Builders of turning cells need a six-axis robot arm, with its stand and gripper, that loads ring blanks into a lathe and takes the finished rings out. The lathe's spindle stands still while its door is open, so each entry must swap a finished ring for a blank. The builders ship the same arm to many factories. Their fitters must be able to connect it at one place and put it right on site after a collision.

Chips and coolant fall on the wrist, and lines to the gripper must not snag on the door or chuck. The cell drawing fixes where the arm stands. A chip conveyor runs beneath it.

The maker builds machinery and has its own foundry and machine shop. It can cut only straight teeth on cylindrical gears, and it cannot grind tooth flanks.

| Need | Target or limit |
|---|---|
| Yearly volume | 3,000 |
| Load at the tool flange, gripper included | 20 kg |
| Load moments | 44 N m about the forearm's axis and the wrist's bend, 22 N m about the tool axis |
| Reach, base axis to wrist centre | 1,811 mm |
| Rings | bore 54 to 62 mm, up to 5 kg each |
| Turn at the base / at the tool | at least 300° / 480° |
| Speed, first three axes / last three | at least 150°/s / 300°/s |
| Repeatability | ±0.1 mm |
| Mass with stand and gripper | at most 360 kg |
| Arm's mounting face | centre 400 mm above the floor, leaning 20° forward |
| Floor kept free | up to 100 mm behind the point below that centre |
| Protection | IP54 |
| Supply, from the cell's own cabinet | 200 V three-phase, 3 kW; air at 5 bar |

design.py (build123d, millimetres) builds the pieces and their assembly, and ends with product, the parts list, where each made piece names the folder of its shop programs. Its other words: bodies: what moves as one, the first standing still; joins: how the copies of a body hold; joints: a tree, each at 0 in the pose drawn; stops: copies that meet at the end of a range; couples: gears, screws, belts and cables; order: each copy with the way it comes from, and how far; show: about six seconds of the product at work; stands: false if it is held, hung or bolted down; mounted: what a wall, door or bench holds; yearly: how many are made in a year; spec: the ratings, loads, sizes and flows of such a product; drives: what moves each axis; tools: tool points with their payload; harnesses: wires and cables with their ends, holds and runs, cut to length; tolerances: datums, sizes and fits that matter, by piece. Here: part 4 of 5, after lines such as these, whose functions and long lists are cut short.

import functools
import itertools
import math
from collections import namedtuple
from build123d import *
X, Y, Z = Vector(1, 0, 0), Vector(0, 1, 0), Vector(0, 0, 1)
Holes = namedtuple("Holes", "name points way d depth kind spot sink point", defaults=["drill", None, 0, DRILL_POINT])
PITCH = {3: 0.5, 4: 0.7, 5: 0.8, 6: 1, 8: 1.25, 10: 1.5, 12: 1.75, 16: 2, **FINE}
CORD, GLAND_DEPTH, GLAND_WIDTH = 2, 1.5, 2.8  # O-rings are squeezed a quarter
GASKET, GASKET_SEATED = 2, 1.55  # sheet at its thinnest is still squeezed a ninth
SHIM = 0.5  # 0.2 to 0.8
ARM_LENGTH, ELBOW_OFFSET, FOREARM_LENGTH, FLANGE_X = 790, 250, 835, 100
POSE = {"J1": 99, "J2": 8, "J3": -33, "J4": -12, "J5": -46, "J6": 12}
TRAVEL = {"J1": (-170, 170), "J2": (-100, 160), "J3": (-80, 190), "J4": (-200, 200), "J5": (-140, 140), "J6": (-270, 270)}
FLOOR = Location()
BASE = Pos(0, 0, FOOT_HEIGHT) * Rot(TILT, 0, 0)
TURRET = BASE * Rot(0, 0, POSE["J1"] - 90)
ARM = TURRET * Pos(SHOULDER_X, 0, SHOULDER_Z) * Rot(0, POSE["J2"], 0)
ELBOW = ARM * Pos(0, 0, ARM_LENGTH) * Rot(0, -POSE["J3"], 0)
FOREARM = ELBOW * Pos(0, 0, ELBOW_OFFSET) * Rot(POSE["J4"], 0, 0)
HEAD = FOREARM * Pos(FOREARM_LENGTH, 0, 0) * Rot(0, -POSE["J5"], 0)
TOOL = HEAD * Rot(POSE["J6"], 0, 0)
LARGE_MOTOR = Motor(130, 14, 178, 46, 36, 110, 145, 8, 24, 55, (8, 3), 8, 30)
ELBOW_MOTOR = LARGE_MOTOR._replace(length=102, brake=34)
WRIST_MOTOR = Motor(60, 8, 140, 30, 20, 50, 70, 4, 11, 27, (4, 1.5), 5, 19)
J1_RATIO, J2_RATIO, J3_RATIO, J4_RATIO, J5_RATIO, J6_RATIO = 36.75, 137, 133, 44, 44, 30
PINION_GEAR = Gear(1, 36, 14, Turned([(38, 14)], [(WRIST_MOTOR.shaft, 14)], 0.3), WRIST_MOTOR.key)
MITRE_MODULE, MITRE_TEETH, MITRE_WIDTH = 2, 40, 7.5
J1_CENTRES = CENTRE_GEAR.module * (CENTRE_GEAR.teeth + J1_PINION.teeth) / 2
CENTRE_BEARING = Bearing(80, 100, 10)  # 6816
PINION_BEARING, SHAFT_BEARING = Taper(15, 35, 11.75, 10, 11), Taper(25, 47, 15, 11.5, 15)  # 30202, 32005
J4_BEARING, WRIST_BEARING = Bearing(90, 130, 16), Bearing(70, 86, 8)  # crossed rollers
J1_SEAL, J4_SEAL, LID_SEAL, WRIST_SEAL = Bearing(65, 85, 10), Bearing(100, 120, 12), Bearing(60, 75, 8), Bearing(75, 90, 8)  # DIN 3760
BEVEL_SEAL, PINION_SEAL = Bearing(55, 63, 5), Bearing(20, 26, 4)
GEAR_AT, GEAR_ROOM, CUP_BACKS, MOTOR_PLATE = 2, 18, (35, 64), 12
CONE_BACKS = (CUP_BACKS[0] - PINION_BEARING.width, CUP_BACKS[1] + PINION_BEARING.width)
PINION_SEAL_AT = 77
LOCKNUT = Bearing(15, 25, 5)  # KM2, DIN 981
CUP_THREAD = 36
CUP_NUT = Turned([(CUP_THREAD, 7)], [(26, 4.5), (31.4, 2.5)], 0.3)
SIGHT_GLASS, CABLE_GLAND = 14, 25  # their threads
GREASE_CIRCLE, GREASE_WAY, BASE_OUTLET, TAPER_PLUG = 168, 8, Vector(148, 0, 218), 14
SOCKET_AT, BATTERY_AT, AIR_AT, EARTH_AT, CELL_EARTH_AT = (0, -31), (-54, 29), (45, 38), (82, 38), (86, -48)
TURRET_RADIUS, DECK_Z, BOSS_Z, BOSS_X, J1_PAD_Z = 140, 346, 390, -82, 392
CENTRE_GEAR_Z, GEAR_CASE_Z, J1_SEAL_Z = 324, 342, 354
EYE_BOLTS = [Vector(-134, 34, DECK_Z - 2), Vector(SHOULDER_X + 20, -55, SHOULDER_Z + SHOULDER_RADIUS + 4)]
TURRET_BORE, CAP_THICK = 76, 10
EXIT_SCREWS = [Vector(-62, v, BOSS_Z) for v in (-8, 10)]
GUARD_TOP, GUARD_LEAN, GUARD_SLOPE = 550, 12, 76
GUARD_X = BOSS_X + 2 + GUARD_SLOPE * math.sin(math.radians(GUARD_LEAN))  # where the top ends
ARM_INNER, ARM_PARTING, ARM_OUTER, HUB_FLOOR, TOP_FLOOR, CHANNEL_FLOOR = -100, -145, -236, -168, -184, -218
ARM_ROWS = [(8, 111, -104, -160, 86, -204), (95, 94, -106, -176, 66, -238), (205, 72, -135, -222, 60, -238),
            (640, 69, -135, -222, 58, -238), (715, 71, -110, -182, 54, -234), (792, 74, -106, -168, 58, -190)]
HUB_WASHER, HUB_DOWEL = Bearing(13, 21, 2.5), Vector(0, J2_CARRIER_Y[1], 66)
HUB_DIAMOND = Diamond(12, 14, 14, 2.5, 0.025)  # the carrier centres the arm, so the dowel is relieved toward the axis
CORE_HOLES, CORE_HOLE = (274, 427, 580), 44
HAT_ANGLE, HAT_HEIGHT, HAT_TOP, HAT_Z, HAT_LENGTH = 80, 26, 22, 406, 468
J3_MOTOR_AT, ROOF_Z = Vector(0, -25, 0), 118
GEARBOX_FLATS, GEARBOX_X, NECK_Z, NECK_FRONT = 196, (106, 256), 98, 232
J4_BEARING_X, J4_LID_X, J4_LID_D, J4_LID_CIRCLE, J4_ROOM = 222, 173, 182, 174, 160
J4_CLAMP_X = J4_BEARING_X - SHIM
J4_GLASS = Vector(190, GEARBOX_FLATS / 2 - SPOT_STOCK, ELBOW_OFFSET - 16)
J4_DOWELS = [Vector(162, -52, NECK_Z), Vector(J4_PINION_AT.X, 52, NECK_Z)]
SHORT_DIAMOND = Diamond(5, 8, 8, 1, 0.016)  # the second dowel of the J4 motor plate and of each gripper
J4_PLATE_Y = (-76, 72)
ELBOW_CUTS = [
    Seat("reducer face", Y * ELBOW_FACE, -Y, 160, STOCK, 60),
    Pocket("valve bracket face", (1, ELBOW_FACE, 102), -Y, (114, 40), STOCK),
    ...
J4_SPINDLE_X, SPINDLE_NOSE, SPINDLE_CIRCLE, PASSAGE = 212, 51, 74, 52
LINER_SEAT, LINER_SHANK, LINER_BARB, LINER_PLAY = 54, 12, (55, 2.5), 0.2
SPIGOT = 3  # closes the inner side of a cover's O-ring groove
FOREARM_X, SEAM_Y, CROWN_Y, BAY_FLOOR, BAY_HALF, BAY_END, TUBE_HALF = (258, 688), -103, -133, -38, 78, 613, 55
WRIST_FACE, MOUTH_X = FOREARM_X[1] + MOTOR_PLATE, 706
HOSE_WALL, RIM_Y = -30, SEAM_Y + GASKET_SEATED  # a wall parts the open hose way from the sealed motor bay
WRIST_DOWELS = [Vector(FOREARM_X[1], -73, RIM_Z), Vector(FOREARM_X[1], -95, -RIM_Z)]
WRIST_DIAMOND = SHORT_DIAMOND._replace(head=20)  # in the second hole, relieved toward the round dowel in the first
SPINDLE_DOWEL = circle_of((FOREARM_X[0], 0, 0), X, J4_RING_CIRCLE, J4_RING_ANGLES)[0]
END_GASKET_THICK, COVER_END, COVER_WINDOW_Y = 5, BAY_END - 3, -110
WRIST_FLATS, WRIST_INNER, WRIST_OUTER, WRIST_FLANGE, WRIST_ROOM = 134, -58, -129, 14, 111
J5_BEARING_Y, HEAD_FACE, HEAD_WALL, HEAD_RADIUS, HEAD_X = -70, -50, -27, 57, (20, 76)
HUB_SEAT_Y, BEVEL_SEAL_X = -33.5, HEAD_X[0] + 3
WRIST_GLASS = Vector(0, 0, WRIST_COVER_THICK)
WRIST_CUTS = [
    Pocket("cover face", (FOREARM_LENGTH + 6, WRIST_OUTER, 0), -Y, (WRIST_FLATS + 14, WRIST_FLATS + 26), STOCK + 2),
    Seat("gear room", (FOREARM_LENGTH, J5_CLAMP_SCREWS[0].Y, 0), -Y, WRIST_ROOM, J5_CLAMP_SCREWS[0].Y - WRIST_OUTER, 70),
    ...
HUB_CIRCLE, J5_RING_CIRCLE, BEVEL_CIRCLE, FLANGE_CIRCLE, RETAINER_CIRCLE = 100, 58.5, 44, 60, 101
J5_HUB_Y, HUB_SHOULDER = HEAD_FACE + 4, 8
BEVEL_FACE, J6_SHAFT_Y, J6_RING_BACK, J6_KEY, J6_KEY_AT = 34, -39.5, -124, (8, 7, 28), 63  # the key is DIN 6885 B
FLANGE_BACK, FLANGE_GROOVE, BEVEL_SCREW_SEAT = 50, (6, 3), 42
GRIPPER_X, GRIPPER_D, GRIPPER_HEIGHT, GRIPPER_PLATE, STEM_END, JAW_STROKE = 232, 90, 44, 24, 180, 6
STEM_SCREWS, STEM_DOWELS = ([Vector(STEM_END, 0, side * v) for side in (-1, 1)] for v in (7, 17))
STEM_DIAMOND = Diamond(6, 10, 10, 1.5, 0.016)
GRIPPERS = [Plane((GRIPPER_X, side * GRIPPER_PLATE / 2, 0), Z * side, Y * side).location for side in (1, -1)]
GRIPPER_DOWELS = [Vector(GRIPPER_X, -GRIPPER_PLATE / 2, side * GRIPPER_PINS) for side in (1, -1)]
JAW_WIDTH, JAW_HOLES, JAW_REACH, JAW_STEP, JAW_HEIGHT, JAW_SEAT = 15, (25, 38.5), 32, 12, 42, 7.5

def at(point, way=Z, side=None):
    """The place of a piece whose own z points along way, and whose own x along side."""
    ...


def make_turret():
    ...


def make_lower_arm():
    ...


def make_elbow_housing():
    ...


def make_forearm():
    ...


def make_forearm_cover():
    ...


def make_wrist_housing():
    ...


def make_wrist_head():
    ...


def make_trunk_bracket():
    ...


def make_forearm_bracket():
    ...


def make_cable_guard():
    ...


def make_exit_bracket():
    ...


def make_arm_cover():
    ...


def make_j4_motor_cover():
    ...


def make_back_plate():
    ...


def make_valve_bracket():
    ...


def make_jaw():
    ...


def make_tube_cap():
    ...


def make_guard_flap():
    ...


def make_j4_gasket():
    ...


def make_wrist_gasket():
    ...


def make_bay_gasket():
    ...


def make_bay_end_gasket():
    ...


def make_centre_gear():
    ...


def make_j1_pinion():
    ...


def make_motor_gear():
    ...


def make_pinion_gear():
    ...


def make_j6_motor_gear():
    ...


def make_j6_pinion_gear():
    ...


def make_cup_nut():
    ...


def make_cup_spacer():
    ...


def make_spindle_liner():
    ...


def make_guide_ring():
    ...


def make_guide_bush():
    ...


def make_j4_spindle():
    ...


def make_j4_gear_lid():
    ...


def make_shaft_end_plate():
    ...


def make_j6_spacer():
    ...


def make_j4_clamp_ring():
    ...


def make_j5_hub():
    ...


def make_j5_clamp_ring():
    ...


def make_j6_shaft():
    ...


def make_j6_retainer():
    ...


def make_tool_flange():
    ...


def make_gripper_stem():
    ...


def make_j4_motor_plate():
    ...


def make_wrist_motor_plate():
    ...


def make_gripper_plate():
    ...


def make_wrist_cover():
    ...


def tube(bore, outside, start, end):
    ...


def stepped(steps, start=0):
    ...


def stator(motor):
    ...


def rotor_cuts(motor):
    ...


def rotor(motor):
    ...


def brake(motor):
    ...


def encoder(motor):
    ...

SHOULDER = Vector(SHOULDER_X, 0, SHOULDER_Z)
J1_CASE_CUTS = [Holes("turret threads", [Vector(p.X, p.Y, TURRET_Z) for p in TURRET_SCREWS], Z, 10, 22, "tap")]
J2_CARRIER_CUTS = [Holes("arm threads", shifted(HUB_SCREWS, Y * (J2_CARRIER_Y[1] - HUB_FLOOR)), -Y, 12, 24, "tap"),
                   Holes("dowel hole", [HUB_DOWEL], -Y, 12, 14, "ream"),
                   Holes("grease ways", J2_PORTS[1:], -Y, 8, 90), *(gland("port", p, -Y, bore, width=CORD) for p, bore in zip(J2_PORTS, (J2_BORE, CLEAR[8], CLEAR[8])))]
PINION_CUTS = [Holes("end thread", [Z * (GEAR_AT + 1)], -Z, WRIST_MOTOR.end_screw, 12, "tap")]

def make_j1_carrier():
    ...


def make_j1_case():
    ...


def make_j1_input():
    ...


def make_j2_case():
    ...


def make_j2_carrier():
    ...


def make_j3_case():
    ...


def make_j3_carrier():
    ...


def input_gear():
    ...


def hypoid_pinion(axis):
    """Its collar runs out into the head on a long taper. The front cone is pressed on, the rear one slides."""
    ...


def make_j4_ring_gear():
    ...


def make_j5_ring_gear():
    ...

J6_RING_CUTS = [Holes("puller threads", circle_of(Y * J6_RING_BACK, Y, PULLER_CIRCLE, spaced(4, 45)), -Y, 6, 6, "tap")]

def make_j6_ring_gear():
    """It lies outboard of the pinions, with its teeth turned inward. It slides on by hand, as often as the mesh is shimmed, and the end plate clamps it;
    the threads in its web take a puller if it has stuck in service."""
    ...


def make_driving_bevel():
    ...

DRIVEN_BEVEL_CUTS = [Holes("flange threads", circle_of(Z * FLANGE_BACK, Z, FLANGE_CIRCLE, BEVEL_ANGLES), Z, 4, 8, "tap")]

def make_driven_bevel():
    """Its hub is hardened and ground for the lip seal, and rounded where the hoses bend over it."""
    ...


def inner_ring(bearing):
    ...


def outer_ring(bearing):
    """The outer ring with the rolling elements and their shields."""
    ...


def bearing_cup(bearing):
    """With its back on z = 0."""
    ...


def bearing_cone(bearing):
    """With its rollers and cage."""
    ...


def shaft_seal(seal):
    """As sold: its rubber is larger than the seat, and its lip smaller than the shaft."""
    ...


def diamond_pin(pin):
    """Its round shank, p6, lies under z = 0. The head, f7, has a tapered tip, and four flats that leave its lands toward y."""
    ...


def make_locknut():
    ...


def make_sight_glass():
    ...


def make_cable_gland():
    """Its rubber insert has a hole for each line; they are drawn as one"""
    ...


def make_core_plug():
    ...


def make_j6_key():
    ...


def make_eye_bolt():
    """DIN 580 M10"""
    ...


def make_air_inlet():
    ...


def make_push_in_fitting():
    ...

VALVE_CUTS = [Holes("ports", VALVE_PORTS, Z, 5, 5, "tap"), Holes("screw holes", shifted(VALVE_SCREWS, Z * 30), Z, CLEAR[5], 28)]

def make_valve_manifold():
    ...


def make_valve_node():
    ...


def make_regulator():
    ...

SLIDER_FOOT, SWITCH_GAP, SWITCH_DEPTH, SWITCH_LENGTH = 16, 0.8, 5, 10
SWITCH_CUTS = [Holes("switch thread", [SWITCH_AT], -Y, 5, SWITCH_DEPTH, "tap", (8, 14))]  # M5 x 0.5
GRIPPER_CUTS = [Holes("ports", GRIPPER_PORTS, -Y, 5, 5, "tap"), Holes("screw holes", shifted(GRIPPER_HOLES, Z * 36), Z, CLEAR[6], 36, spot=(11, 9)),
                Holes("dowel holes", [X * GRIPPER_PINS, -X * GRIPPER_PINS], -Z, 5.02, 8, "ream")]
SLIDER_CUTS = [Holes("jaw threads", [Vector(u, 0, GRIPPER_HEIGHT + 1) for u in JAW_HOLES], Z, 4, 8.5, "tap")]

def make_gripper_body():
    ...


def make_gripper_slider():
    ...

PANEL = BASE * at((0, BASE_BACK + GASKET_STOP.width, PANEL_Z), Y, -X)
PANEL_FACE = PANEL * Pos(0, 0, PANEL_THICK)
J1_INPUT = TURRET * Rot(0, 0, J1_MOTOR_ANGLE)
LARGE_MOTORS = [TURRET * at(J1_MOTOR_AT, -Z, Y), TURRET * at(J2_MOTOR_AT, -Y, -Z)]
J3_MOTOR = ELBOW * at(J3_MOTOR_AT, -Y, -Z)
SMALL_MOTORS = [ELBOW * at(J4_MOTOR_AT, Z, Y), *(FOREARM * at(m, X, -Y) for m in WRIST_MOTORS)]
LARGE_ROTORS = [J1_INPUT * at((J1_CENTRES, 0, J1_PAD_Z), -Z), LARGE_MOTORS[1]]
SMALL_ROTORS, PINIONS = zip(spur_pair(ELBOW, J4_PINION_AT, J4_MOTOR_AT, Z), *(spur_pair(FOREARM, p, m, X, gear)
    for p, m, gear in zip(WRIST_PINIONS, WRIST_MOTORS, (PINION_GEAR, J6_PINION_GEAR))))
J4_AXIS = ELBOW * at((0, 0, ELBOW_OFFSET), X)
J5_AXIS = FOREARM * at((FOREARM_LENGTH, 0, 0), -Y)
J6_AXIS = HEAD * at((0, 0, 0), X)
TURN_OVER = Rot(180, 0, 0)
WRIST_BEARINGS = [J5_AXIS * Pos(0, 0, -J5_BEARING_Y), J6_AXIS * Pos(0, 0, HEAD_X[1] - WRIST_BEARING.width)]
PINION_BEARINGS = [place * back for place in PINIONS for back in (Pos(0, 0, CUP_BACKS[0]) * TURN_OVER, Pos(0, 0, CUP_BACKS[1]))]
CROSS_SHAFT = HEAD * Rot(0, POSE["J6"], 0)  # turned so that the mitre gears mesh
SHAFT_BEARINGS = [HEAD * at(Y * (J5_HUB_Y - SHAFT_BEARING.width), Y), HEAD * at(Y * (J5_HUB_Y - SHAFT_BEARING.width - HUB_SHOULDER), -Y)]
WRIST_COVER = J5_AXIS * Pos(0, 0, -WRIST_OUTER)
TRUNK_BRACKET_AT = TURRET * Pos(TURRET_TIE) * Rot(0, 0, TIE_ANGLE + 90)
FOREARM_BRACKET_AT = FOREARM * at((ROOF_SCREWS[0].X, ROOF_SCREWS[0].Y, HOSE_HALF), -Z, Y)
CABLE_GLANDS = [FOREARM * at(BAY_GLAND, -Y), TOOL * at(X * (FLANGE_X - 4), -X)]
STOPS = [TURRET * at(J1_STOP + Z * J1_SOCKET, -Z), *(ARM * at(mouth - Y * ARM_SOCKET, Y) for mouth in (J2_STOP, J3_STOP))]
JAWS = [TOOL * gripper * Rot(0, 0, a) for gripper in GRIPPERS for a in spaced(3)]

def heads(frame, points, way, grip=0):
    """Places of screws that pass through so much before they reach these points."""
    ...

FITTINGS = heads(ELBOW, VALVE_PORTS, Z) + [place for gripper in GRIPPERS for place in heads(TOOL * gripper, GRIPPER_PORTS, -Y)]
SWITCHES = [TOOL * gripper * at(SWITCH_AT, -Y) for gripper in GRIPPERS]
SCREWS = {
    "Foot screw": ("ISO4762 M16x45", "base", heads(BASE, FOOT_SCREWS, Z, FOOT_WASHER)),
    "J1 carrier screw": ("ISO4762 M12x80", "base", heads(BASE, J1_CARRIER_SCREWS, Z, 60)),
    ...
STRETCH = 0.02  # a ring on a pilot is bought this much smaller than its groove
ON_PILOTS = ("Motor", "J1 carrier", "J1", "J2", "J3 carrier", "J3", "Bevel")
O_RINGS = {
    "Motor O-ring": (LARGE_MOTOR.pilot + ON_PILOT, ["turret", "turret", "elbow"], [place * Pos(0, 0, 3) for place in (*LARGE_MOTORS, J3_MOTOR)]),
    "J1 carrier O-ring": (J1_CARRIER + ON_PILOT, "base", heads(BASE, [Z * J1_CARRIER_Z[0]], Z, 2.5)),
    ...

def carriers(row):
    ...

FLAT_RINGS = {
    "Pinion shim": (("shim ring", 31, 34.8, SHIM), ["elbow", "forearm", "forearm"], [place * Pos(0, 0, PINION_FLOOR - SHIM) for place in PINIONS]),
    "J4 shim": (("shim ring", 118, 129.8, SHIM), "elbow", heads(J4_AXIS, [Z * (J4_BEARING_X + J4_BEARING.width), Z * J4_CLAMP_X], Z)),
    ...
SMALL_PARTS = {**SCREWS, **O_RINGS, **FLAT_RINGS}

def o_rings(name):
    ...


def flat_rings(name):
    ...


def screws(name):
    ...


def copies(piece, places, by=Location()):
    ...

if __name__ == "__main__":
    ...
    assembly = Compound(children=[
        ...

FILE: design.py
        PANEL_FACE * Pos(*AIR_AT) * make_air_inlet(),  # Air inlet-1
        PANEL * Pos(*AIR_AT) * tube(14, 20, -4, 0),  # Air inlet nut-1
        BASE * make_j1_carrier(),  # J1 reducer carrier-1
        TURRET * make_j1_case(),  # J1 reducer case-1
        J1_INPUT * make_j1_input(),  # J1 reducer input-1
        J1_INPUT * Pos(0, 0, CENTRE_GEAR_Z) * make_centre_gear(),  # Centre gear-1
        J1_INPUT * Pos(0, 0, GEAR_CASE_Z) * inner_ring(CENTRE_BEARING),  # Centre bearing inner-1
        J1_INPUT * Pos(0, 0, GEAR_CASE_Z) * outer_ring(CENTRE_BEARING),  # Centre bearing outer-1
        J1_INPUT * Pos(J1_CENTRES, 0, CENTRE_GEAR_Z - 1) * make_j1_pinion(),  # J1 pinion-1
        TURRET * make_turret(),  # Turret-1
        TURRET * Pos(0, 0, J1_SEAL_Z) * shaft_seal(J1_SEAL),  # J1 seal-1
        TURRET * Pos(GUARD_X, 0, GUARD_TOP - 2) * make_cable_guard(),  # Cable guard-1
        TURRET * at(-Y * 40, -Y) * make_guard_flap(),  # Guard flap-1
        TURRET * Pos(0, 0, BOSS_Z - CAP_THICK) * make_tube_cap(),  # Tube cap-1
        TRUNK_BRACKET_AT * make_trunk_bracket(),  # Trunk bracket-1
        TURRET * at((EXIT_SCREWS[0].X, 0, BOSS_Z), Z, -X) * make_exit_bracket(),  # Exit bracket-1
        *copies(make_eye_bolt(), heads(TURRET, EYE_BOLTS, Z), Rot(0, 0, 30)),  # Eye bolt
        *copies(stator(LARGE_MOTOR), LARGE_MOTORS),  # Large motor stator
        *copies(rotor(LARGE_MOTOR), LARGE_ROTORS),  # Large motor rotor
        *copies(brake(LARGE_MOTOR), LARGE_MOTORS),  # Large motor brake
        *copies(encoder(LARGE_MOTOR), LARGE_MOTORS),  # Large motor encoder
        TURRET * Pos(SHOULDER) * make_j2_case(),  # J2 reducer case-1
        ARM * make_j2_carrier(),  # J2 reducer carrier-1
        LARGE_ROTORS[1] * input_gear(),  # J2 reducer input-1
        ARM * at(HUB_DOWEL, -Y, Z) * diamond_pin(HUB_DIAMOND),  # Hub dowel-1
        ARM * make_lower_arm(),  # Lower arm-1
        *copies(make_core_plug(), heads(ARM, [(0, ARM_ROWS[2][2], z) for z in CORE_HOLES], Y)),  # Core plug
        ARM * at((0, ARM_OUTER - HAT_HEIGHT, 0), -Y) * make_arm_cover(),  # Arm cover-1
        ARM * Pos(0, 0, ARM_LENGTH) * make_j3_carrier(),  # J3 reducer carrier-1
        ELBOW * make_j3_case(),  # J3 reducer case-1
        J3_MOTOR * input_gear(),  # J3 reducer input-1
        J3_MOTOR * stator(ELBOW_MOTOR),  # Elbow motor stator-1
        J3_MOTOR * rotor(ELBOW_MOTOR),  # Elbow motor rotor-1
        J3_MOTOR * brake(ELBOW_MOTOR),  # Elbow motor brake-1
        J3_MOTOR * encoder(ELBOW_MOTOR),  # Elbow motor encoder-1
        ELBOW * make_elbow_housing(),  # Elbow housing-1
        ELBOW * at(J4_DOWELS[0] - Z * SHORT_DIAMOND.head, Z) * stepped([(5.01, 16)]),  # J4 dowel-1
        ELBOW * at(J4_DOWELS[1], -Z, J4_DOWELS[0] - J4_DOWELS[1]) * diamond_pin(SHORT_DIAMOND),  # Short diamond dowel-1
        ELBOW * Pos(0, 0, NECK_Z - GASKET_SEATED) * make_j4_gasket(),  # J4 gasket-1
        ELBOW * make_j4_motor_plate(),  # J4 motor plate-1
        ELBOW * at((NECK_FRONT, J4_PLATE_Y[0] + 2, NECK_Z - 0.5), X) * make_j4_motor_cover(),  # J4 motor cover-1
        J4_AXIS * Pos(0, 0, GEARBOX_X[0] - 2) * make_back_plate(),  # Back plate-1
        J4_AXIS * Pos(0, 0, GEARBOX_X[0] - 10) * make_guide_ring(),  # Guide ring-1
        J4_AXIS * Pos(0, 0, GEARBOX_X[0] - 0.2) * TURN_OVER * make_guide_bush(),  # Guide bush-1
        ELBOW * Pos(0, 0, ROOF_Z) * make_valve_bracket(),  # Valve bracket-1
        ELBOW * make_valve_manifold(),  # Valve manifold-1
        ELBOW * make_valve_node(),  # Valve node-1
        ELBOW * make_regulator(),  # Regulator-1
        *copies(make_push_in_fitting(), FITTINGS),  # Push-in fitting
        *copies(stepped([(4, 10), (6, 9)], 6), FITTINGS[4:10]),  # Blanking plug
        *copies(stator(WRIST_MOTOR), SMALL_MOTORS),  # Wrist motor stator
        *copies(rotor(WRIST_MOTOR), SMALL_ROTORS),  # Wrist motor rotor
        *copies(brake(WRIST_MOTOR), SMALL_MOTORS),  # Wrist motor brake
        *copies(encoder(WRIST_MOTOR), SMALL_MOTORS),  # Wrist motor encoder
        *copies(make_motor_gear(), SMALL_ROTORS[:2], Pos(0, 0, MOTOR_PLATE + GEAR_AT)),  # Motor gear
        SMALL_ROTORS[2] * Pos(0, 0, MOTOR_PLATE + GEAR_AT) * make_j6_motor_gear(),  # J6 motor gear-1
        *copies(make_pinion_gear(), PINIONS[:2], Pos(0, 0, GEAR_AT)),  # Pinion gear
        PINIONS[2] * Pos(0, 0, GEAR_AT) * make_j6_pinion_gear(),  # J6 pinion gear-1
        *copies(make_shaft_end_plate(), SCREWS["J1 pinion screw"][2] + SCREWS["J6 ring screw"][2], Pos(0, 0, -6)),  # Shaft end plate
        PINIONS[0] * hypoid_pinion("J4"),  # J4 hypoid pinion-1
        PINIONS[1] * hypoid_pinion("J5"),  # J5 hypoid pinion-1
        PINIONS[2] * hypoid_pinion("J6"),  # J6 hypoid pinion-1
        *copies(bearing_cone(PINION_BEARING), PINION_BEARINGS),  # Pinion bearing inner
        *copies(bearing_cup(PINION_BEARING), PINION_BEARINGS),  # Pinion bearing outer
        *copies(shaft_seal(PINION_SEAL), PINIONS[1:], Pos(0, 0, PINION_SEAL_AT + PINION_SEAL.width) * TURN_OVER),  # Pinion seal
        *copies(make_cup_spacer(), PINIONS, Pos(0, 0, CUP_BACKS[0])),  # Cup spacer
        *copies(make_locknut(), PINIONS, Pos(0, 0, CONE_BACKS[0])),  # Pinion locknut
        *copies(make_cup_nut(), PINIONS, Pos(0, 0, GEAR_ROOM)),  # Cup nut
        J4_AXIS * Pos(0, 0, J4_BEARING_X) * inner_ring(J4_BEARING),  # J4 bearing inner-1
        J4_AXIS * Pos(0, 0, J4_BEARING_X) * outer_ring(J4_BEARING),  # J4 bearing outer-1
        J4_AXIS * Pos(0, 0, J4_CLAMP_X) * TURN_OVER * make_j4_clamp_ring(),  # J4 clamp ring-1
        J4_AXIS * Pos(0, 0, GEARBOX_X[1] - J4_SEAL.width) * shaft_seal(J4_SEAL),  # J4 seal-1
        J4_AXIS * Pos(0, 0, J4_LID_X + SPIGOT) * TURN_OVER * make_j4_gear_lid(),  # J4 gear lid-1
        J4_AXIS * Pos(0, 0, J4_LID_X - 2) * TURN_OVER * shaft_seal(LID_SEAL),  # Lid seal-1
        FOREARM * at((J4_SPINDLE_X - SPINDLE_NOSE, 0, 0), X) * make_j4_spindle(),  # J4 spindle-1
        FOREARM * at((J4_SPINDLE_X - SPINDLE_NOSE + LINER_SHANK + LINER_BARB[1], 0, 0), -X) * make_spindle_liner(),  # Spindle liner-1
        FOREARM * make_j4_ring_gear(),  # J4 ring gear-1
        FOREARM * at(SPINDLE_DOWEL - X * 8, X) * stepped([(6.01, 16)]),  # Spindle dowel-1
        FOREARM * make_forearm(),  # Forearm-1
        FOREARM_BRACKET_AT * make_forearm_bracket(),  # Forearm bracket-1
        *copies(make_cable_gland(), CABLE_GLANDS),  # Cable gland
        FOREARM * at(Y * RIM_Y, -Y) * make_bay_gasket(),  # Bay gasket-1
        FOREARM * at(X * (BAY_END - END_GASKET_THICK), X) * make_bay_end_gasket(),  # Bay end gasket-1
        FOREARM * make_forearm_cover(),  # Forearm cover-1
        FOREARM * make_wrist_motor_plate(),  # Wrist motor plate-1
        FOREARM * at(X * (WRIST_FACE - GASKET_SEATED), X) * make_wrist_gasket(),  # Wrist gasket-1
        FOREARM * at(WRIST_DOWELS[0] - X * WRIST_DIAMOND.shank, X) * stepped([(5.01, 28)]),  # Wrist dowel-1
        FOREARM * at(WRIST_DOWELS[1], X, WRIST_DOWELS[0] - WRIST_DOWELS[1]) * diamond_pin(WRIST_DIAMOND),  # Wrist diamond dowel-1
        FOREARM * make_wrist_housing(),  # Wrist housing-1
        WRIST_COVER * make_wrist_cover(),  # Wrist cover-1
        *copies(make_sight_glass(), heads(WRIST_COVER, [WRIST_GLASS], Z) + heads(ELBOW, [J4_GLASS], Y)),  # Sight glass
        *copies(inner_ring(WRIST_BEARING), WRIST_BEARINGS),  # Wrist bearing inner
        *copies(outer_ring(WRIST_BEARING), WRIST_BEARINGS),  # Wrist bearing outer
        *copies(shaft_seal(WRIST_SEAL), [J5_AXIS * Pos(0, 0, WRIST_SEAL.width - WRIST_INNER) * TURN_OVER, J6_AXIS * Pos(0, 0, HEAD_X[1] + 6)]),  # Wrist seal
        WRIST_BEARINGS[0] * Pos(0, 0, WRIST_BEARING.width + SHIM) * make_j5_clamp_ring(),  # J5 clamp ring-1
        HEAD * at(Y * J5_HUB_Y, -Y) * make_j5_hub(),  # J5 hub-1
        HEAD * make_j5_ring_gear(),  # J5 ring gear-1
        HEAD * make_wrist_head(),  # Wrist head-1
        J6_AXIS * Pos(0, 0, BEVEL_SEAL_X + BEVEL_SEAL.width) * TURN_OVER * shaft_seal(BEVEL_SEAL),  # Bevel seal-1
        *copies(bearing_cone(SHAFT_BEARING), SHAFT_BEARINGS),  # Shaft bearing inner
        *copies(bearing_cup(SHAFT_BEARING), SHAFT_BEARINGS),  # Shaft bearing outer
        SHAFT_BEARINGS[1] * TURN_OVER * make_j6_spacer(),  # J6 spacer-1
        CROSS_SHAFT * at(Y * J6_SHAFT_Y, -Y) * make_j6_shaft(),  # J6 shaft-1
        CROSS_SHAFT * at((SHAFT_BEARING.bore / 2 - 4, J6_SHAFT_Y - J6_KEY_AT, 0), X, Z) * make_j6_key(),  # J6 key-1
        CROSS_SHAFT * make_j6_ring_gear(),  # J6 ring gear-1
        CROSS_SHAFT * at((0, 0, 0), -Y) * make_driving_bevel(),  # Driving bevel-1
        TOOL * at((0, 0, 0), X) * make_driven_bevel(),  # Driven bevel-1
        J6_AXIS * Pos(0, 0, HEAD_X[1] + SHIM) * make_j6_retainer(),  # J6 retainer-1
        TOOL * at((FLANGE_BACK, 0, 0), X) * make_tool_flange(),  # Tool flange-1
        TOOL * at((FLANGE_X - 6, 0, FLANGE_CIRCLE / 2), X) * stepped([(4.01, 12)]),  # Tool dowel-1
        TOOL * at((FLANGE_X - 4, 0, 0), X) * make_gripper_stem(),  # Gripper stem-1
        TOOL * make_gripper_plate(),  # Gripper plate-1
        TOOL * at(STEM_DOWELS[0] - X * STEM_DIAMOND.shank, X) * stepped([(6.01, 20)]),  # Stem dowel-1
        TOOL * at(STEM_DOWELS[1], X, Z) * diamond_pin(STEM_DIAMOND),  # Stem diamond dowel-1
        TOOL * at(GRIPPER_DOWELS[0] - Y * SHORT_DIAMOND.head, Y) * stepped([(5.01, 40)]),  # Gripper dowel-1
        TOOL * at(GRIPPER_DOWELS[1] + Y * GRIPPER_PLATE, Y, Z) * diamond_pin(SHORT_DIAMOND),  # Short diamond dowel-2
        TOOL * at(GRIPPER_DOWELS[1], -Y, Z) * diamond_pin(SHORT_DIAMOND),  # Short diamond dowel-3
        *copies(make_gripper_body(), [TOOL * gripper for gripper in GRIPPERS]),  # Gripper body
        *copies(stepped([(5, SWITCH_LENGTH + SWITCH_DEPTH)], -SWITCH_DEPTH), SWITCHES),  # Jaw switch
        *copies(make_gripper_slider(), JAWS),  # Gripper slider
        *copies(make_jaw(), JAWS, Pos(0, JAW_WIDTH / 2, GRIPPER_HEIGHT + 1) * Rot(90, 0, 0)),  # Jaw
        *o_rings("Motor O-ring"),  # Motor O-ring
        *o_rings("J1 carrier O-ring"),  # J1 carrier O-ring
        *o_rings("J1 O-ring"),  # J1 O-ring
        *o_rings("J2 O-ring"),  # J2 O-ring
        *o_rings("Hub O-ring"),  # Hub O-ring
        *o_rings("Port O-ring"),  # Port O-ring
        *o_rings("J3 carrier O-ring"),  # J3 carrier O-ring
        *o_rings("J3 O-ring"),  # J3 O-ring
        *o_rings("Lid O-ring"),  # Lid O-ring
        *o_rings("Wrist motor O-ring"),  # Wrist motor O-ring
        *o_rings("Cover O-ring"),  # Cover O-ring
        *o_rings("Head O-ring"),  # Head O-ring
        *o_rings("Bevel O-ring"),  # Bevel O-ring
        *flat_rings("Pinion shim"),  # Pinion shim
        *flat_rings("J4 shim"),  # J4 shim
        *flat_rings("Wrist shim"),  # Wrist shim
        *flat_rings("J4 inner shim"),  # J4 inner shim
        *flat_rings("Wrist inner shim"),  # Wrist inner shim
        *flat_rings("Shaft shim"),  # Shaft shim
        *flat_rings("Foot washer"),  # Foot washer
        *flat_rings("Hub washer"),  # Hub washer
        *flat_rings("Gasket stop"),  # Gasket stop
        *flat_rings("Cell earth washer"),  # Cell earth washer
        *flat_rings("Grease plug seal"),  # Grease plug seal
        *flat_rings("Oil plug seal"),  # Oil plug seal
        *flat_rings("Earth lock washer"),  # Earth lock washer
        *flat_rings("Gear washer"),  # Gear washer
        *screws("Foot screw"),  # Foot screw
        *screws("J1 carrier screw"),  # J1 carrier screw
        *screws("J1 stop screw"),  # J1 stop screw
        *screws("J2 stop screw"),  # J2 stop screw
        *screws("J3 stop screw"),  # J3 stop screw
        *screws("Stop block screw"),  # Stop block screw
        *screws("Connector plate screw"),  # Connector plate screw
        *screws("Connector screw"),  # Connector screw
        *screws("Strain relief screw"),  # Strain relief screw
        *screws("Earth screw"),  # Earth screw
        *screws("Cell earth screw"),  # Cell earth screw
        *screws("Link earth screw"),  # Link earth screw
        *screws("Tie bracket screw"),  # Tie bracket screw
        *screws("Forearm bracket screw"),  # Forearm bracket screw
        *screws("Turret screw"),  # Turret screw
        *screws("J1 motor screw"),  # J1 motor screw
        *screws("J2 motor screw"),  # J2 motor screw
        *screws("J2 case screw"),  # J2 case screw
        *screws("Guard screw"),  # Guard screw
        *screws("Exit bracket screw"),  # Exit bracket screw
        *screws("J1 pinion screw"),  # J1 pinion screw
        *screws("Input gear screw"),  # Input gear screw
        *screws("Hub screw"),  # Hub screw
        *screws("Arm grease plug"),  # Arm grease plug
        *screws("Turret grease plug"),  # Turret grease plug
        *screws("Cross way plug"),  # Cross way plug
        *screws("Arm cover screw"),  # Arm cover screw
        *screws("J3 carrier screw"),  # J3 carrier screw
        *screws("J3 case screw"),  # J3 case screw
        *screws("J3 motor screw"),  # J3 motor screw
        *screws("J4 clamp screw"),  # J4 clamp screw
        *screws("J4 lid screw"),  # J4 lid screw
        *screws("J4 plate screw"),  # J4 plate screw

        *screws("J4 motor screw"),  # J4 motor screw
        *screws("J4 cover screw"),  # J4 cover screw
        *screws("Back plate screw"),  # Back plate screw
        *screws("Guide ring screw"),  # Guide ring screw
        *screws("Valve bracket screw"),  # Valve bracket screw
        *screws("Valve screw"),  # Valve screw
        *screws("Motor gear screw"),  # Motor gear screw
        *screws("Pinion gear screw"),  # Pinion gear screw
        *screws("J4 ring screw"),  # J4 ring screw
        *screws("Spindle screw"),  # Spindle screw
        *screws("Forearm cover screw"),  # Forearm cover screw
        *screws("Wrist motor screw"),  # Wrist motor screw
        *screws("Wrist screw"),  # Wrist screw
        *screws("J5 clamp screw"),  # J5 clamp screw
        *screws("Wrist cover screw"),  # Wrist cover screw
        *screws("Oil plug"),  # Oil plug
        *screws("J5 hub screw"),  # J5 hub screw
        *screws("J5 ring screw"),  # J5 ring screw
        *screws("Retainer screw"),  # Retainer screw
        *screws("J6 ring screw"),  # J6 ring screw
        *screws("Driving bevel screw"),  # Driving bevel screw
        *screws("Driven bevel screw"),  # Driven bevel screw
        *screws("Tool screw"),  # Tool screw
        *screws("Stem screw"),  # Stem screw
        *screws("Gripper screw"),  # Gripper screw
        *screws("Jaw screw"),  # Jaw screw
    ])


# ================================================================ product
def point(frame, p=(0, 0, 0)):
    return [round(v, 4) for v in (frame * Pos(Vector(p))).position]


def direction(frame, way):
    return [round(v, 7) for v in ((frame * Pos(Vector(way))).position - frame.position).normalized()]


def named(name, *numbers):
    return [f"{name}-{n}" for n in numbers or range(1, len(SMALL_PARTS[name][2]) + 1 if name in SMALL_PARTS else 2)]


def first(*names):
    return [f"{name}-1" for name in names]


def threads(cuts, fine=None):
    return [{"male": False, "d": c.d, "pitch": fine or PITCH[c.d], "from": list(p), "to": list(p - c.way * c.depth)}
        for c in cuts if isinstance(c, Holes) and c.kind == "tap" for p in c.points]


def stud(d, pitch, length, male=True):
    return [{"male": male, "d": d, "pitch": pitch, "from": [0, 0, 0], "to": [0, 0, -length]}]


def made(material, finish, *names):
    return {name: {"folder": name.lower().replace(" ", "_"), "material": material, "finish": finish} for name in names}


def bought(what, grams, finish="steel", material="steel", **more):
    return {"bought": what, "grams": grams, "finish": finish, "material": material, **more}


def servo(name, rating, motor, grams):
    what = rating + ", with shaft seal, 24 V holding brake, thermal protector and absolute encoder"
    return {f"{name} stator": bought(what, grams[0], BLACK), f"{name} rotor": bought(what, grams[1], threads=threads(rotor_cuts(motor))),
            f"{name} brake": bought(what, grams[2], BLACK), f"{name} encoder": bought(what, grams[3], "#e03a3a plastic", "PBT")}


def rings(name, what, grams):
    return {f"{name} inner": bought(what, round(0.35 * grams)), f"{name} outer": bought(what, round(0.65 * grams))}


def both_rings(name, n=1):
    return [f"{name} inner-{n}", f"{name} outer-{n}"]


def motor_case(name, n):
    return [f"{name} {part}-{n}" for part in ("stator", "brake", "encoder")]


YELLOW, GREY, BLACK = "#f4d20c paint", "#62635f paint", "#1b1b1d paint"
J1_REDUCER = f"hollow cycloidal reducer {J1_RATIO}:1, 980 N m, with main bearings and seal"
J2_REDUCER = f"cycloidal reducer {J2_RATIO}:1, 1225 N m, with main bearings, seal and input gear"
J3_REDUCER = f"cycloidal reducer {J3_RATIO}:1, 500 N m, with main bearings, seal and input gear"
# The shop has no cutter for hypoid or bevel teeth, so these sets are bought as matched pairs. The hypoid teeth are not drawn
J4_SET, J5_SET, J6_SET = (f"hypoid reducer gear set {ratio}:1, ring {d} mm, lapped as a pair"
    for ratio, d in ((J4_RATIO, 148), (J5_RATIO, 106), (J6_RATIO, 106)))
MITRE_SET = f"pair of straight mitre gears, module {MITRE_MODULE}, {MITRE_TEETH} teeth, case-hardened and lapped"
VALVES = "valve terminal 24 V 8 W, five bistable 5/2 valves with bus node, check valve and regulator"
GRIPPER = "three-jaw gripper 90 mm with double-acting air cylinder, 6 mm stroke, 900 N at 5 bar"
CONNECTOR = "modular heavy-duty connector 24 B: 40 power contacts 16 A 500 V, and 40 signal contacts in two screened modules with screen clamps"
AIR_INLET = "bulkhead push-in union M14x1 for 6 mm hose"
PINION_THREADS = [*threads(PINION_CUTS), {"male": True, "d": LOCKNUT.bore, "pitch": PITCH[LOCKNUT.bore], "from": [0, 0, GEAR_AT + PINION_GEAR.width],
    "to": [0, 0, CONE_BACKS[0] + 1]}]

PIECES = {
    **made("mild steel S235", "#2b2c30 paint", "Pedestal foot", "Pedestal column"),
    **made("structural steel S355", "#2b2c30 paint", "Pedestal top"),
    **made("structural steel S355", "blackened steel", "J1 stop pin", "Arm stop pin"),
    **made("cast iron", GREY, "Base"),
    **made("ductile iron", YELLOW, "Turret"),
    # the foundry stress-relieves the iron and ages the aluminium to T6 before machining; the shop's furnace does neither
    **made("aluminium A356", YELLOW, "Lower arm", "Elbow housing", "Forearm", "Forearm cover", "Wrist housing", "Wrist head"),
    **made("steel DC01", YELLOW, "Cable guard", "Exit bracket", "Arm cover", "J4 motor cover", "Tie bracket", "Trunk bracket", "Forearm bracket"),
    **made("steel DC01", GREY, "Connector plate", "Strain relief"),
    **made("steel DC01", "#4a484c paint", "Back plate"),
    **made("steel DC01", BLACK, "Valve bracket"),
    **made("case-hardening steel 16MnCr5", "steel", "J1 pinion", "Motor gear", "Pinion gear", "J6 motor gear", "J6 pinion gear"),
    **made("alloy steel 42CrMo4", "steel", "Centre gear"),  # a thin ring: only its teeth are hardened, so that it stays round
    **made("steel C45", "blackened steel", "J4 clamp ring", "J5 clamp ring", "J6 retainer", "J6 spacer", "Shaft end plate", "Cup spacer", "Cup nut"),
    **made("alloy steel 42CrMo4", "blackened steel", "Cable tube", "Stop block", "J4 spindle", "J5 hub", "J6 shaft", "Tool flange", "Jaw"),
    **made("aluminium 6061-T6", YELLOW, "J4 motor plate", "Wrist motor plate", "Wrist cover"),
    **made("aluminium 6061-T6", "black anodised", "Guide ring", "Gripper stem", "Gripper plate"),
    **made("aluminium 6061-T6", "aluminium", "J4 gear lid"),
    **made("acetal (POM)", "white plastic", "Guide bush", "Spindle liner"),
    **made("TPE", "black rubber", "J1 buffer", "Arm buffer"),  # polyurethane, 95 Shore A
    **made("foam", "black rubber", "Bay end gasket", "Tube cap"),  # closed-cell NBR; the gasket is self-adhesive
    **made("rubber NBR", "black rubber", "Connector gasket", "J4 gasket", "Wrist gasket", "Bay gasket", "Guard flap"),
    **servo("Large motor", "AC servo motor 130 mm, 200 V 2.5 kW, 10 N m and 12 A at stall, to 4000 rpm", LARGE_MOTOR, (6400, 2700, 2200, 300)),
    **servo("Elbow motor", "AC servo motor 130 mm, 200 V 1 kW, 4 N m and 5 A at stall, to 4000 rpm", ELBOW_MOTOR, (3200, 1500, 1700, 300)),
    **servo("Wrist motor", "AC servo motor 60 mm, 200 V 600 W, 1.9 N m and 3.5 A at stall, to 4200 rpm", WRIST_MOTOR, (1220, 480, 450, 50)),
    "J1 reducer carrier": bought(J1_REDUCER, 12000), "J1 reducer case": bought(J1_REDUCER, 7000, "blackened steel", threads=threads(J1_CASE_CUTS)),
        "J1 reducer input": bought(J1_REDUCER, 950),
    "J2 reducer carrier": bought(J2_REDUCER, 12400, threads=threads(J2_CARRIER_CUTS)), "J2 reducer case": bought(J2_REDUCER, 3100, "blackened steel"),
        "J2 reducer input": bought(J2_REDUCER, 400),
    "J3 reducer carrier": bought(J3_REDUCER, 4400), "J3 reducer case": bought(J3_REDUCER, 1700, "blackened steel"), "J3 reducer input": bought(J3_REDUCER, 400),
    "J4 hypoid pinion": bought(J4_SET, 165, threads=PINION_THREADS), "J4 ring gear": bought(J4_SET, 1300),
    "J5 hypoid pinion": bought(J5_SET, 155, threads=PINION_THREADS), "J5 ring gear": bought(J5_SET, 520),
    "J6 hypoid pinion": bought(J6_SET, 155, threads=PINION_THREADS), "J6 ring gear": bought(J6_SET, 710, threads=threads(J6_RING_CUTS)),
    "Driving bevel": bought(MITRE_SET, 250), "Driven bevel": bought(MITRE_SET, 440, threads=threads(DRIVEN_BEVEL_CUTS)),
    **rings("Centre bearing", "ball bearing 6816, 80 x 100 x 10", 150),
    **rings("J4 bearing", "crossed roller bearing 90 x 130 x 16", 750),
    **rings("Wrist bearing", "slim crossed roller bearing 70 x 86 x 8, full complement", 110),
    **{f"Pinion bearing {ring}": bought("taper roller bearing 30202, 15 x 35 x 11.75", grams) for ring, grams in (("inner", 34), ("outer", 16))},
    **{f"Shaft bearing {ring}": bought("taper roller bearing 32005, 25 x 47 x 15", grams) for ring, grams in (("inner", 78), ("outer", 34))},
    **{name: bought("rotary shaft seal {} x {} x {}, type A".format(*seal), grams, "black rubber", "rubber NBR")
        for name, seal, grams in (("J1 seal", J1_SEAL, 35), ("J4 seal", J4_SEAL, 60), ("Lid seal", LID_SEAL, 20), ("Wrist seal", WRIST_SEAL, 25),
                                  ("Bevel seal", BEVEL_SEAL, 7), ("Pinion seal", PINION_SEAL, 2))},
    **{name: bought(f"O-ring {bore / (1 + STRETCH * (name.removesuffix(' O-ring') in ON_PILOTS)):.0f} x {CORD}", round(bore / 80, 1), "black rubber", "rubber NBR")
        for name, (bore, _, _) in O_RINGS.items()},
    **{name: bought(f"{kind}, {bore} x {outside} x {thick}", round((outside ** 2 - bore ** 2) * thick / 162, 1))
        for name, ((kind, bore, outside, thick), _, _) in FLAT_RINGS.items()},
    "Pinion locknut": bought("self-locking bearing locknut KM2, M15x1", 10, threads=stud(LOCKNUT.bore, PITCH[LOCKNUT.bore], LOCKNUT.width, False)),
    "Sight glass": bought("oil sight glass M14x1.5 with seal", 6, "aluminium", "aluminium", threads=stud(SIGHT_GLASS, PITCH[SIGHT_GLASS], 7)),
    "Base grease plug": bought("taper plug DIN 906 M14x1.5", 9, "blackened steel", threads=stud(TAPER_PLUG, PITCH[TAPER_PLUG], 10)),
    "Cable gland": bought("cable gland M25x1.5 with multi-hole insert, IP68", 24, "black plastic", "PA6", threads=stud(CABLE_GLAND, PITCH[CABLE_GLAND], 8)),
    "Foot dowel": {"bought": "ISO2338 12x24"}, "Stop block dowel": {"bought": "ISO2338 12x50"},
    **{name: bought("hardened dowel pin with diamond head, {0} p6 x {1} shank, {0} f7 x {2} head".format(*pin), grams)
        for name, pin, grams in (("Hub dowel", HUB_DIAMOND, 20), ("Wrist diamond dowel", WRIST_DIAMOND, 3), ("Short diamond dowel", SHORT_DIAMOND, 2),
                                 ("Stem diamond dowel", STEM_DIAMOND, 3.5))},
    "Spindle dowel": {"bought": "ISO2338 6x16"},
    "Stem dowel": {"bought": "ISO2338 6x20"}, "Gripper dowel": {"bought": "ISO2338 5x40"},
    "J4 dowel": {"bought": "ISO2338 5x16"}, "Wrist dowel": {"bought": "ISO2338 5x28"}, "Tool dowel": {"bought": "ISO2338 4x12"},
        "J6 key": bought("parallel key DIN 6885 B 8 x 7 x 28", 12),
    "Core plug": bought("ribbed blanking cap for a 44 mm hole", 8, "#f4d20c plastic", "TPE"),
    "Eye bolt": bought("eye bolt DIN 580 M10", 100, "zinc steel", threads=stud(10, 1.5, 17)),
    "Connector housing": bought(CONNECTOR, 190, "grey paint", "aluminium"), "Connector insert": bought(CONNECTOR, 150, "grey plastic", "PC"),
    "Battery box": bought("panel battery box with lid, 0.5 A fuse and four 1.5 V C cells, 6 V", 340, "black plastic", "ABS"),
    "Air inlet": bought(AIR_INLET, 30, "nickel", "brass", threads=stud(14, 1, 20)),
        "Air inlet nut": bought("panel nut M14x1", 5, "nickel", "brass", threads=stud(14, 1, 4, False)),
    "Push-in fitting": bought("push-in fitting M5 for 4 mm hose", 4, "nickel", "brass", threads=stud(5, 0.8, 4)),
    "Blanking plug": bought("blanking plug for a 4 mm push-in fitting", 0.5, "#e8b020 plastic", "PBT"),
    "Jaw switch": bought("flush inductive proximity switch M5, range 1.5 mm, 24 V 10 mA, with lead and M8 plug", 2, "nickel", "brass",
        threads=stud(5, 0.5, SWITCH_DEPTH)),
    "Valve manifold": bought(VALVES, 1000, "#dcd9d0 paint", "aluminium", threads=threads(VALVE_CUTS)),
        "Valve node": bought(VALVES, 300, "#45464b plastic", "PA6"), "Regulator": bought(VALVES, 250, "#8d8b8e paint", "aluminium"),
    "Gripper body": bought(GRIPPER, 720, "#7d7552 paint", "aluminium", threads=threads(GRIPPER_CUTS) + threads(SWITCH_CUTS, 0.5)),
        "Gripper slider": bought(GRIPPER, 22, threads=threads(SLIDER_CUTS)),
    **{name: {"bought": standard, "finish": "blackened steel"} for name, (standard, _, _) in SCREWS.items()},
}
PIECES["Cup nut"]["threads"] = [{"male": True, "d": CUP_THREAD, "pitch": PITCH[CUP_THREAD], "from": [0, 0, 0], "to": [0, 0, CUP_NUT.outside[0][1]]}]
for housing, housing_cuts in (("Elbow housing", ELBOW_CUTS), ("Wrist housing", WRIST_CUTS)):
    PIECES[housing]["threads"] = threads(housing_cuts)

MOTOR_GEARS, PINION_GEARS = ([*named(gear, 1, 2), f"J6 {gear.lower()}-1"] for gear in ("Motor gear", "Pinion gear"))  # of J4, J5 and J6
BODIES = {
    "base": first("Base"),
    "turret": [*first("Turret", "J1 reducer case", "J1 seal", "Centre bearing outer", "Cable guard", "Exit bracket", "J2 reducer case"),
               *first("J1 stop pin", "J1 buffer", "Trunk bracket", "Tube cap", "Guard flap"), *named("Tie bracket", 1, 5),
               *named("Eye bolt", 1, 2), *motor_case("Large motor", 1), *motor_case("Large motor", 2)],
    "J1 centre gear": first("J1 reducer input", "Centre gear", "Centre bearing inner"),
    "J1 rotor": first("Large motor rotor", "J1 pinion", "Shaft end plate"),
    "J2 rotor": ["Large motor rotor-2", "J2 reducer input-1"],
    "arm": [*first("Lower arm", "Arm cover", "J2 reducer carrier", "J3 reducer carrier", "Hub dowel"), *named("Core plug", 1, 2, 3), *named("Arm stop pin", 1, 2),
            *named("Arm buffer", 1, 2)],
    "elbow": [*first("Elbow housing", "J3 reducer case", "J4 gasket", "J4 motor plate", "J4 motor cover", "Back plate", "Guide ring", "Guide bush",
        "Valve bracket", "Valve manifold", "Valve node", "Regulator",
                     "J4 bearing outer", "J4 clamp ring", "J4 seal", "J4 gear lid", "Lid seal", "Cup spacer", "Cup nut", "J4 dowel", "Short diamond dowel"),
              "Sight glass-2",
                         *named("Tie bracket", 2, 3, 4), *named("Pinion bearing outer", 1, 2), *named("Push-in fitting", *range(1, 11)),
              *named("Blanking plug", *range(1, 7)), *motor_case("Elbow motor", 1), *motor_case("Wrist motor", 1)],
    "J3 rotor": first("Elbow motor rotor", "J3 reducer input"),
    "forearm": [*first("Forearm", "Forearm cover", "J4 spindle", "J4 ring gear", "J4 bearing inner", "Wrist motor plate", "Wrist gasket", "Wrist housing",
        "Wrist cover", "Wrist bearing outer", "Wrist seal", "J5 clamp ring", "Spindle liner", "Cable gland", "Bay gasket", "Bay end gasket", "Sight glass"),
                *first("Spindle dowel", "Forearm bracket"), *named("Pinion seal", 1, 2),
                *first("Wrist dowel", "Wrist diamond dowel"), *named("Cup spacer", 2, 3), *named("Cup nut", 2, 3), *named("Pinion bearing outer", 3, 4, 5, 6),
                    *motor_case("Wrist motor", 2), *motor_case("Wrist motor", 3)],
    **{f"J{n + 3} rotor": [f"Wrist motor rotor-{n}", MOTOR_GEARS[n - 1]] for n in (1, 2, 3)},
    **{f"J{n + 3} pinion": [f"J{n + 3} hypoid pinion-1", PINION_GEARS[n - 1], f"Pinion locknut-{n}", *named("Pinion bearing inner", 2 * n - 1, 2 * n)] for n in (1, 2, 3)},
    "head": [*first("Wrist head", "J5 hub", "J5 ring gear", "Wrist bearing inner", "J6 retainer", "Bevel seal"), "Wrist bearing outer-2", "Wrist seal-2",
        *named("Shaft bearing outer", 1, 2)],
    "J6 shaft": [*first("J6 shaft", "J6 spacer", "J6 key", "J6 ring gear", "Driving bevel"), "Shaft end plate-2", *named("Shaft bearing inner", 1, 2)],
    "flange": [*first("Tool flange", "Driven bevel", "Tool dowel", "Gripper stem", "Gripper plate"), "Wrist bearing inner-2", *named("Gripper body", 1, 2),
        *named("Jaw switch", 1, 2), *named("Push-in fitting", 11, 12, 13, 14), *first("Stem dowel", "Stem diamond dowel", "Gripper dowel"),
        *named("Short diamond dowel", 2, 3), "Cable gland-2"],
    **{f"jaw {n}": [f"Gripper slider-{n}", f"Jaw-{n}"] for n in range(1, 7)},
}
for part_name, part_row in SMALL_PARTS.items():
    for carrier, copy in zip(carriers(part_row), named(part_name)):
        BODIES[carrier].append(copy)


def hinge(name, on, moves, frame, way):
    travel = {"range": [end - POSE[name] for end in TRAVEL[name]]} if name in TRAVEL else {}
    return {"name": name, "type": "hinge", "on": on, "moves": moves, "at": point(frame), "axis": direction(frame, way), **travel}


def couple(follows, drive, ratio, between, unit=True):
    return {"follows": follows, "drive": drive, "ratio": ratio, "between": between, **({"unit": True} if unit else {})}


def drive(joint, motor, n, rated, peak, speed, **more):
    return {"joint": joint, "by": [f"{motor} stator-{n}", f"{motor} rotor-{n}"], "rated": rated, "peak": peak, "speed": speed, "brake": True, **more}


# ---------------------------------------------------------------- order of assembly
def put(what, frame=None, way=Z, travel=60):
    step = {"put": [what] if isinstance(what, str) else what}
    return {**step, "from": direction(frame, way), "travel": travel} if frame else step


def tighten(name, *numbers):
    standard, _, places = SCREWS[name]
    return put(named(name, *numbers), places[numbers[0] - 1 if numbers else 0], Z, int(standard.split("x")[1]) + 4)


def group(name, *steps):
    return {"group": name, "steps": list(steps)}


def geared_motor(axis, motor, n, place, *on_shaft):
    return group(f"{axis} motor", put([*motor_case(motor, n), f"{motor} rotor-{n}"]), *(put(copy, place, Z, 70) for copy in on_shaft))


def pinion_unit(n):
    place = PINIONS[n - 1]
    return group(f"J{n + 3} pinion", put(f"J{n + 3} hypoid pinion-1"), put(both_rings("Pinion bearing", 2 * n), place, -Z, 80),
        *(put(what, place, -Z, 70) for what in (f"Cup spacer-{n}", both_rings("Pinion bearing", 2 * n - 1), f"Pinion locknut-{n}")))


def fit_pinion(n):
    return [*(put(what, PINIONS[n - 1], -Z, 130) for what in (f"Pinion shim-{n}", f"@J{n + 3} pinion", f"Cup nut-{n}",
        PINION_GEARS[n - 1], f"Gear washer-{n + 3}")), tighten("Pinion gear screw", n)]


def fit_bracket(n):
    return [put(f"Tie bracket-{n}", SCREWS["Tie bracket screw"][2][n - 1]), tighten("Tie bracket screw", n)]


def fit_earth(n):
    return [put(f"Earth lock washer-{n + 1}", SCREWS["Link earth screw"][2][n - 1], Z, 20), tighten("Link earth screw", n)]


def fit_stop(axis, kind, n):
    return [put(f"{kind} stop pin-{n}", STOPS[axis - 1], Z, 110), put(f"{kind} buffer-{n}", STOPS[axis - 1]), tighten(f"J{axis} stop screw")]


def reducer(axis):
    return first(*(f"{axis} reducer {part}" for part in ("carrier", "case")))


# The J5 and J6 pinion bearings and spur rooms are packed with grease before the wrist meets its motor plate.
# Before their plugs go in for good, J1 to J3 are filled with grease, and J4 and the wrist with oil; neither is drawn
ORDER = [
    put("Pedestal foot-1"), put("Pedestal column-1", FLOOR), put("Pedestal top-1", BASE),
    group("base", put("Base-1"), put("Cable tube-1", BASE), put("Stop block-1", BASE, Y), tighten("Stop block screw"),
          put(named("Stop block dowel", 1, 2), BASE, Y), put("Base grease plug-1", BASE, X, 20), *fit_earth(5)),
    put(named("Foot dowel", 1, 2), BASE), put("@base", BASE), put(named("Foot washer"), BASE), tighten("Foot screw"),
    group("J1 reducer", put(reducer("J1")), put("J1 carrier O-ring-1", BASE, -Z)),
    put("@J1 reducer", BASE, Z, 160), tighten("J1 carrier screw"), put("J1 O-ring-1", BASE, Z, 100),
    group("centre gear", put("J1 reducer input-1"), put("Centre gear-1", BASE, Z, 80), put(both_rings("Centre bearing"), BASE)),
    put("@centre gear", BASE, Z, 100),
    group("turret", put("Turret-1"), put("J1 seal-1", TURRET, -Z, 80), *fit_stop(1, "J1", 1),
        put(named("Eye bolt", 1, 2), TURRET),
          put(named("Grease plug seal", 6, 7, 8), TURRET, -Y), tighten("Turret grease plug", 1, 2, 3), put("Grease plug seal-9", TURRET, Y),
              tighten("Turret grease plug", 4),
          tighten("Cross way plug"), *fit_earth(1)),
    put("@turret", TURRET, Z, 150), tighten("Turret screw"), *fit_bracket(1), *fit_bracket(5),
    put("Exit bracket-1", TURRET, (Z - X).normalized(), 80), tighten("Exit bracket screw"),
    geared_motor("J1", "Large motor", 1, LARGE_MOTORS[0], *first("Motor O-ring", "J1 pinion", "Shaft end plate", "J1 pinion screw")),
    put("@J1 motor", TURRET, Z, 100), tighten("J1 motor screw"),
    group("J2 reducer", put(reducer("J2")), put("J2 O-ring-1", TURRET, Y)), put("@J2 reducer", TURRET, -Y), tighten("J2 case screw"),
    group("lower arm", put("Lower arm-1"), *fit_stop(2, "Arm", 1), *fit_stop(3, "Arm", 2)),
    put(["Hub O-ring-1", "Hub dowel-1", *named("Port O-ring", 1, 2)], ARM, -Y), put("@lower arm", ARM, -Y, 120),
    *(put(washer, ARM, -Y, 20) for washer in named("Hub washer")), tighten("Hub screw"),
    put(named("Grease plug seal", 1, 2, 3, 4, 5), ARM, -Y), tighten("Arm grease plug"), put(named("Core plug", 1, 2, 3), ARM, Y, 20), *fit_earth(2),
    geared_motor("J2", "Large motor", 2, LARGE_MOTORS[1], "Motor O-ring-2", *first("J2 reducer input", "Input gear screw")),
    put("@J2 motor", TURRET, Y, 120), tighten("J2 motor screw"),
    pinion_unit(1), geared_motor("J4", "Wrist motor", 1, SMALL_MOTORS[0], *first("Motor gear", "Gear washer", "Motor gear screw")),
    group("J3 reducer", put(reducer("J3")), put("J3 O-ring-1", ELBOW, Y), put("J3 carrier O-ring-1", ELBOW, -Y)),
    group("elbow", put("Elbow housing-1"), put("@J3 reducer", ELBOW, -Y), tighten("J3 case screw"),
          put("J4 shim-1", ELBOW, -X, 140), put(both_rings("J4 bearing"), ELBOW, -X, 140), put("J4 shim-2", ELBOW, -X, 130),
          put("J4 clamp ring-1", ELBOW, -X, 130), tighten("J4 clamp screw"), put("J4 seal-1", ELBOW, X), *fit_bracket(2), *fit_bracket(3), *fit_earth(3)),
    put("@elbow", ELBOW, Y), tighten("J3 carrier screw"),
    geared_motor("J3", "Elbow motor", 1, J3_MOTOR, "Motor O-ring-3", "J3 reducer input-1", "Input gear screw-2"),
    put("@J3 motor", ELBOW, Y, 120), tighten("J3 motor screw"),
    put("J4 spindle-1", ELBOW, X), put("J4 inner shim-1", ELBOW, -X, 130), put("J4 ring gear-1", ELBOW, -X, 130), tighten("J4 ring screw"),
    group("forearm", put("Forearm-1"), put("Spindle dowel-1", FOREARM, -X), put("Forearm bracket-1", FOREARM, X, 110), tighten("Forearm bracket screw")),
    put(named("Port O-ring", *range(3, 11)), ELBOW, X), put("@forearm", ELBOW, X),
    tighten("Spindle screw"), put("Cable gland-1", FOREARM, -Y), *fit_earth(4), put(first("Wrist dowel", "Wrist diamond dowel"), FOREARM, X),
    *fit_pinion(1), put(first("J4 dowel", "Short diamond dowel"), ELBOW, -Z),
    group("J4 motor plate", put("J4 motor plate-1"), put("J4 gasket-1", ELBOW), put("Wrist motor O-ring-1", ELBOW, -Z)),
    put("@J4 motor plate", ELBOW, -Z), tighten("J4 plate screw"), put("@J4 motor", ELBOW, -Z, 40), tighten("J4 motor screw"),
    group("J4 gear lid", put("J4 gear lid-1"), put("Lid seal-1", ELBOW, -X)), put("Lid O-ring-1", ELBOW, -X, 100),
    put("@J4 gear lid", ELBOW, -X, 100), tighten("J4 lid screw"), put("Spindle liner-1", ELBOW, -X), put("Sight glass-2", ELBOW, Y),
    put("Oil plug seal-4", ELBOW, X), tighten("Oil plug", 4), put("Oil plug seal-3", ELBOW), tighten("Oil plug", 3),
    group("flange", put("Tool flange-1"), put("Wrist seal-2", HEAD, X), put("J6 retainer-1", HEAD, -X), put("Wrist shim-4", HEAD, -X),
          put(both_rings("Wrist bearing", 2), HEAD, -X), put(["Wrist shim-2", "Wrist inner shim-2"], HEAD, -X), put("Bevel O-ring-1", HEAD, -X),
          put("Driven bevel-1", HEAD, -X), tighten("Driven bevel screw")),
    group("cross shaft", put("J6 shaft-1"), put("Driving bevel-1", HEAD, Y), tighten("Driving bevel screw"), put("Shaft shim-2", HEAD, -Y, 80)),
    group("hub", put("J5 hub-1"), put(both_rings("Shaft bearing", 1), HEAD, Y), put("@cross shaft", HEAD, Y, 80),
          *(put(what, HEAD, -Y) for what in ("Shaft shim-1", "J6 spacer-1", both_rings("Shaft bearing", 2), "Shaft shim-3", "J6 key-1"))),
    group("head", put("Wrist head-1"), put("Bevel seal-1", HEAD, X), put("Head O-ring-2", HEAD, X), put("@flange", HEAD, X), tighten("Retainer screw"),
          put("Head O-ring-1", HEAD, -Y), put("@hub", HEAD, -Y), tighten("J5 hub screw")),
    pinion_unit(2), pinion_unit(3),
    group("wrist", put("Wrist housing-1"), put("Wrist seal-1", FOREARM, Y), put("Wrist shim-1", FOREARM, -Y), put(both_rings("Wrist bearing"), FOREARM, -Y),
          put("Wrist shim-3", FOREARM, -Y), put("J5 clamp ring-1", FOREARM, -Y), tighten("J5 clamp screw"), put(named("Pinion seal", 1, 2), FOREARM, -X, 90),
          put("@head", FOREARM, Y), put("Wrist inner shim-1", FOREARM, -Y), put("J5 ring gear-1", FOREARM, -Y), tighten("J5 ring screw"),
          put("J6 ring gear-1", FOREARM, -Y), put("Shaft end plate-2", FOREARM, -Y), tighten("J6 ring screw"),
          *fit_pinion(2), *fit_pinion(3), put("Cover O-ring-1", FOREARM, -Y), put("Wrist cover-1", FOREARM, -Y), tighten("Wrist cover screw"),
          put(["Sight glass-1", *named("Oil plug seal", 1, 2)], FOREARM, -Y), tighten("Oil plug", 1, 2)),
    *(geared_motor(f"J{n + 3}", "Wrist motor", n, SMALL_MOTORS[n - 1], MOTOR_GEARS[n - 1], f"Gear washer-{n}", f"Motor gear screw-{n}") for n in (2, 3)),
    group("wrist motors", put("Wrist motor plate-1"), put(named("Wrist motor O-ring", 2, 3), FOREARM, -X), put("@J5 motor", FOREARM, -X),
          put("@J6 motor", FOREARM, -X), tighten("Wrist motor screw"), put("Wrist gasket-1", FOREARM, X)),
    put("@wrist motors", FOREARM, X, 180), put("@wrist", FOREARM, X), tighten("Wrist screw"),
    group("connector plate", put("Connector plate-1"), put(first("Connector housing", "Connector insert"), PANEL), put("Battery box-1", PANEL),
        tighten("Connector screw"),
          put("Air inlet-1", PANEL), put("Air inlet nut-1", PANEL, -Z), put("Earth lock washer-1", PANEL, -Z), tighten("Earth screw"),
              put("Strain relief-1", PANEL, -Z), tighten("Strain relief screw"), put("Cell earth washer-1", PANEL), tighten("Cell earth screw")),
    put("Connector gasket-1", PANEL), put(named("Gasket stop"), PANEL), put("@connector plate", PANEL), tighten("Connector plate screw"),
    put("Arm cover-1", ARM, -Y), tighten("Arm cover screw"),
    put("Tube cap-1", TURRET, Z, 20), put("Trunk bracket-1", TURRET), tighten("Tie bracket screw", 6),
    group("guard", put("Cable guard-1"), put("Guard flap-1", TURRET, Y, 20)), put("@guard", TURRET, Z, 250), tighten("Guard screw"),
    put("J4 motor cover-1", ELBOW, X, 130), tighten("J4 cover screw", 1, 2), tighten("J4 cover screw", 3, 4),
    *(put(what, FOREARM, -Y) for what in first("Bay gasket", "Bay end gasket", "Forearm cover")), tighten("Forearm cover screw"),
    group("back plate", put("Back plate-1"), put("Guide ring-1", ELBOW, -X), tighten("Guide ring screw"), put("Guide bush-1", ELBOW, -X), *fit_bracket(4)),
    put("@back plate", ELBOW, -X), tighten("Back plate screw"),
    put("Valve bracket-1", ELBOW), tighten("Valve bracket screw"), put(first("Valve manifold", "Valve node", "Regulator"), ELBOW), tighten("Valve screw"),
        put(named("Push-in fitting", *range(1, 11)), ELBOW),
    group("stem", put("Gripper stem-1"), put("Cable gland-2", TOOL, -X), put(first("Stem dowel", "Stem diamond dowel"), TOOL, X)),
    put("Tool dowel-1", TOOL, X), put("@stem", TOOL, X), tighten("Tool screw"), put("Gripper plate-1", TOOL, X), tighten("Stem screw"),
    put(["Gripper dowel-1", "Short diamond dowel-2"], TOOL, Y), put("Short diamond dowel-3", TOOL, -Y),
    *(step for n, g in enumerate(GRIPPERS) for step in (
        put([f"Gripper body-{n + 1}", *named("Gripper slider", *range(3 * n + 1, 3 * n + 4))], TOOL * g),
            tighten("Gripper screw", *range(3 * n + 1, 3 * n + 4)),
        put(named("Jaw", *range(3 * n + 1, 3 * n + 4)), TOOL * g), tighten("Jaw screw", *range(6 * n + 1, 6 * n + 7)))),
    put(named("Jaw switch", 1, 2), TOOL, -X), put(named("Push-in fitting", 11, 12, 13, 14), TOOL, -X, 12), put(named("Blanking plug", *range(1, 7)), ELBOW),
]
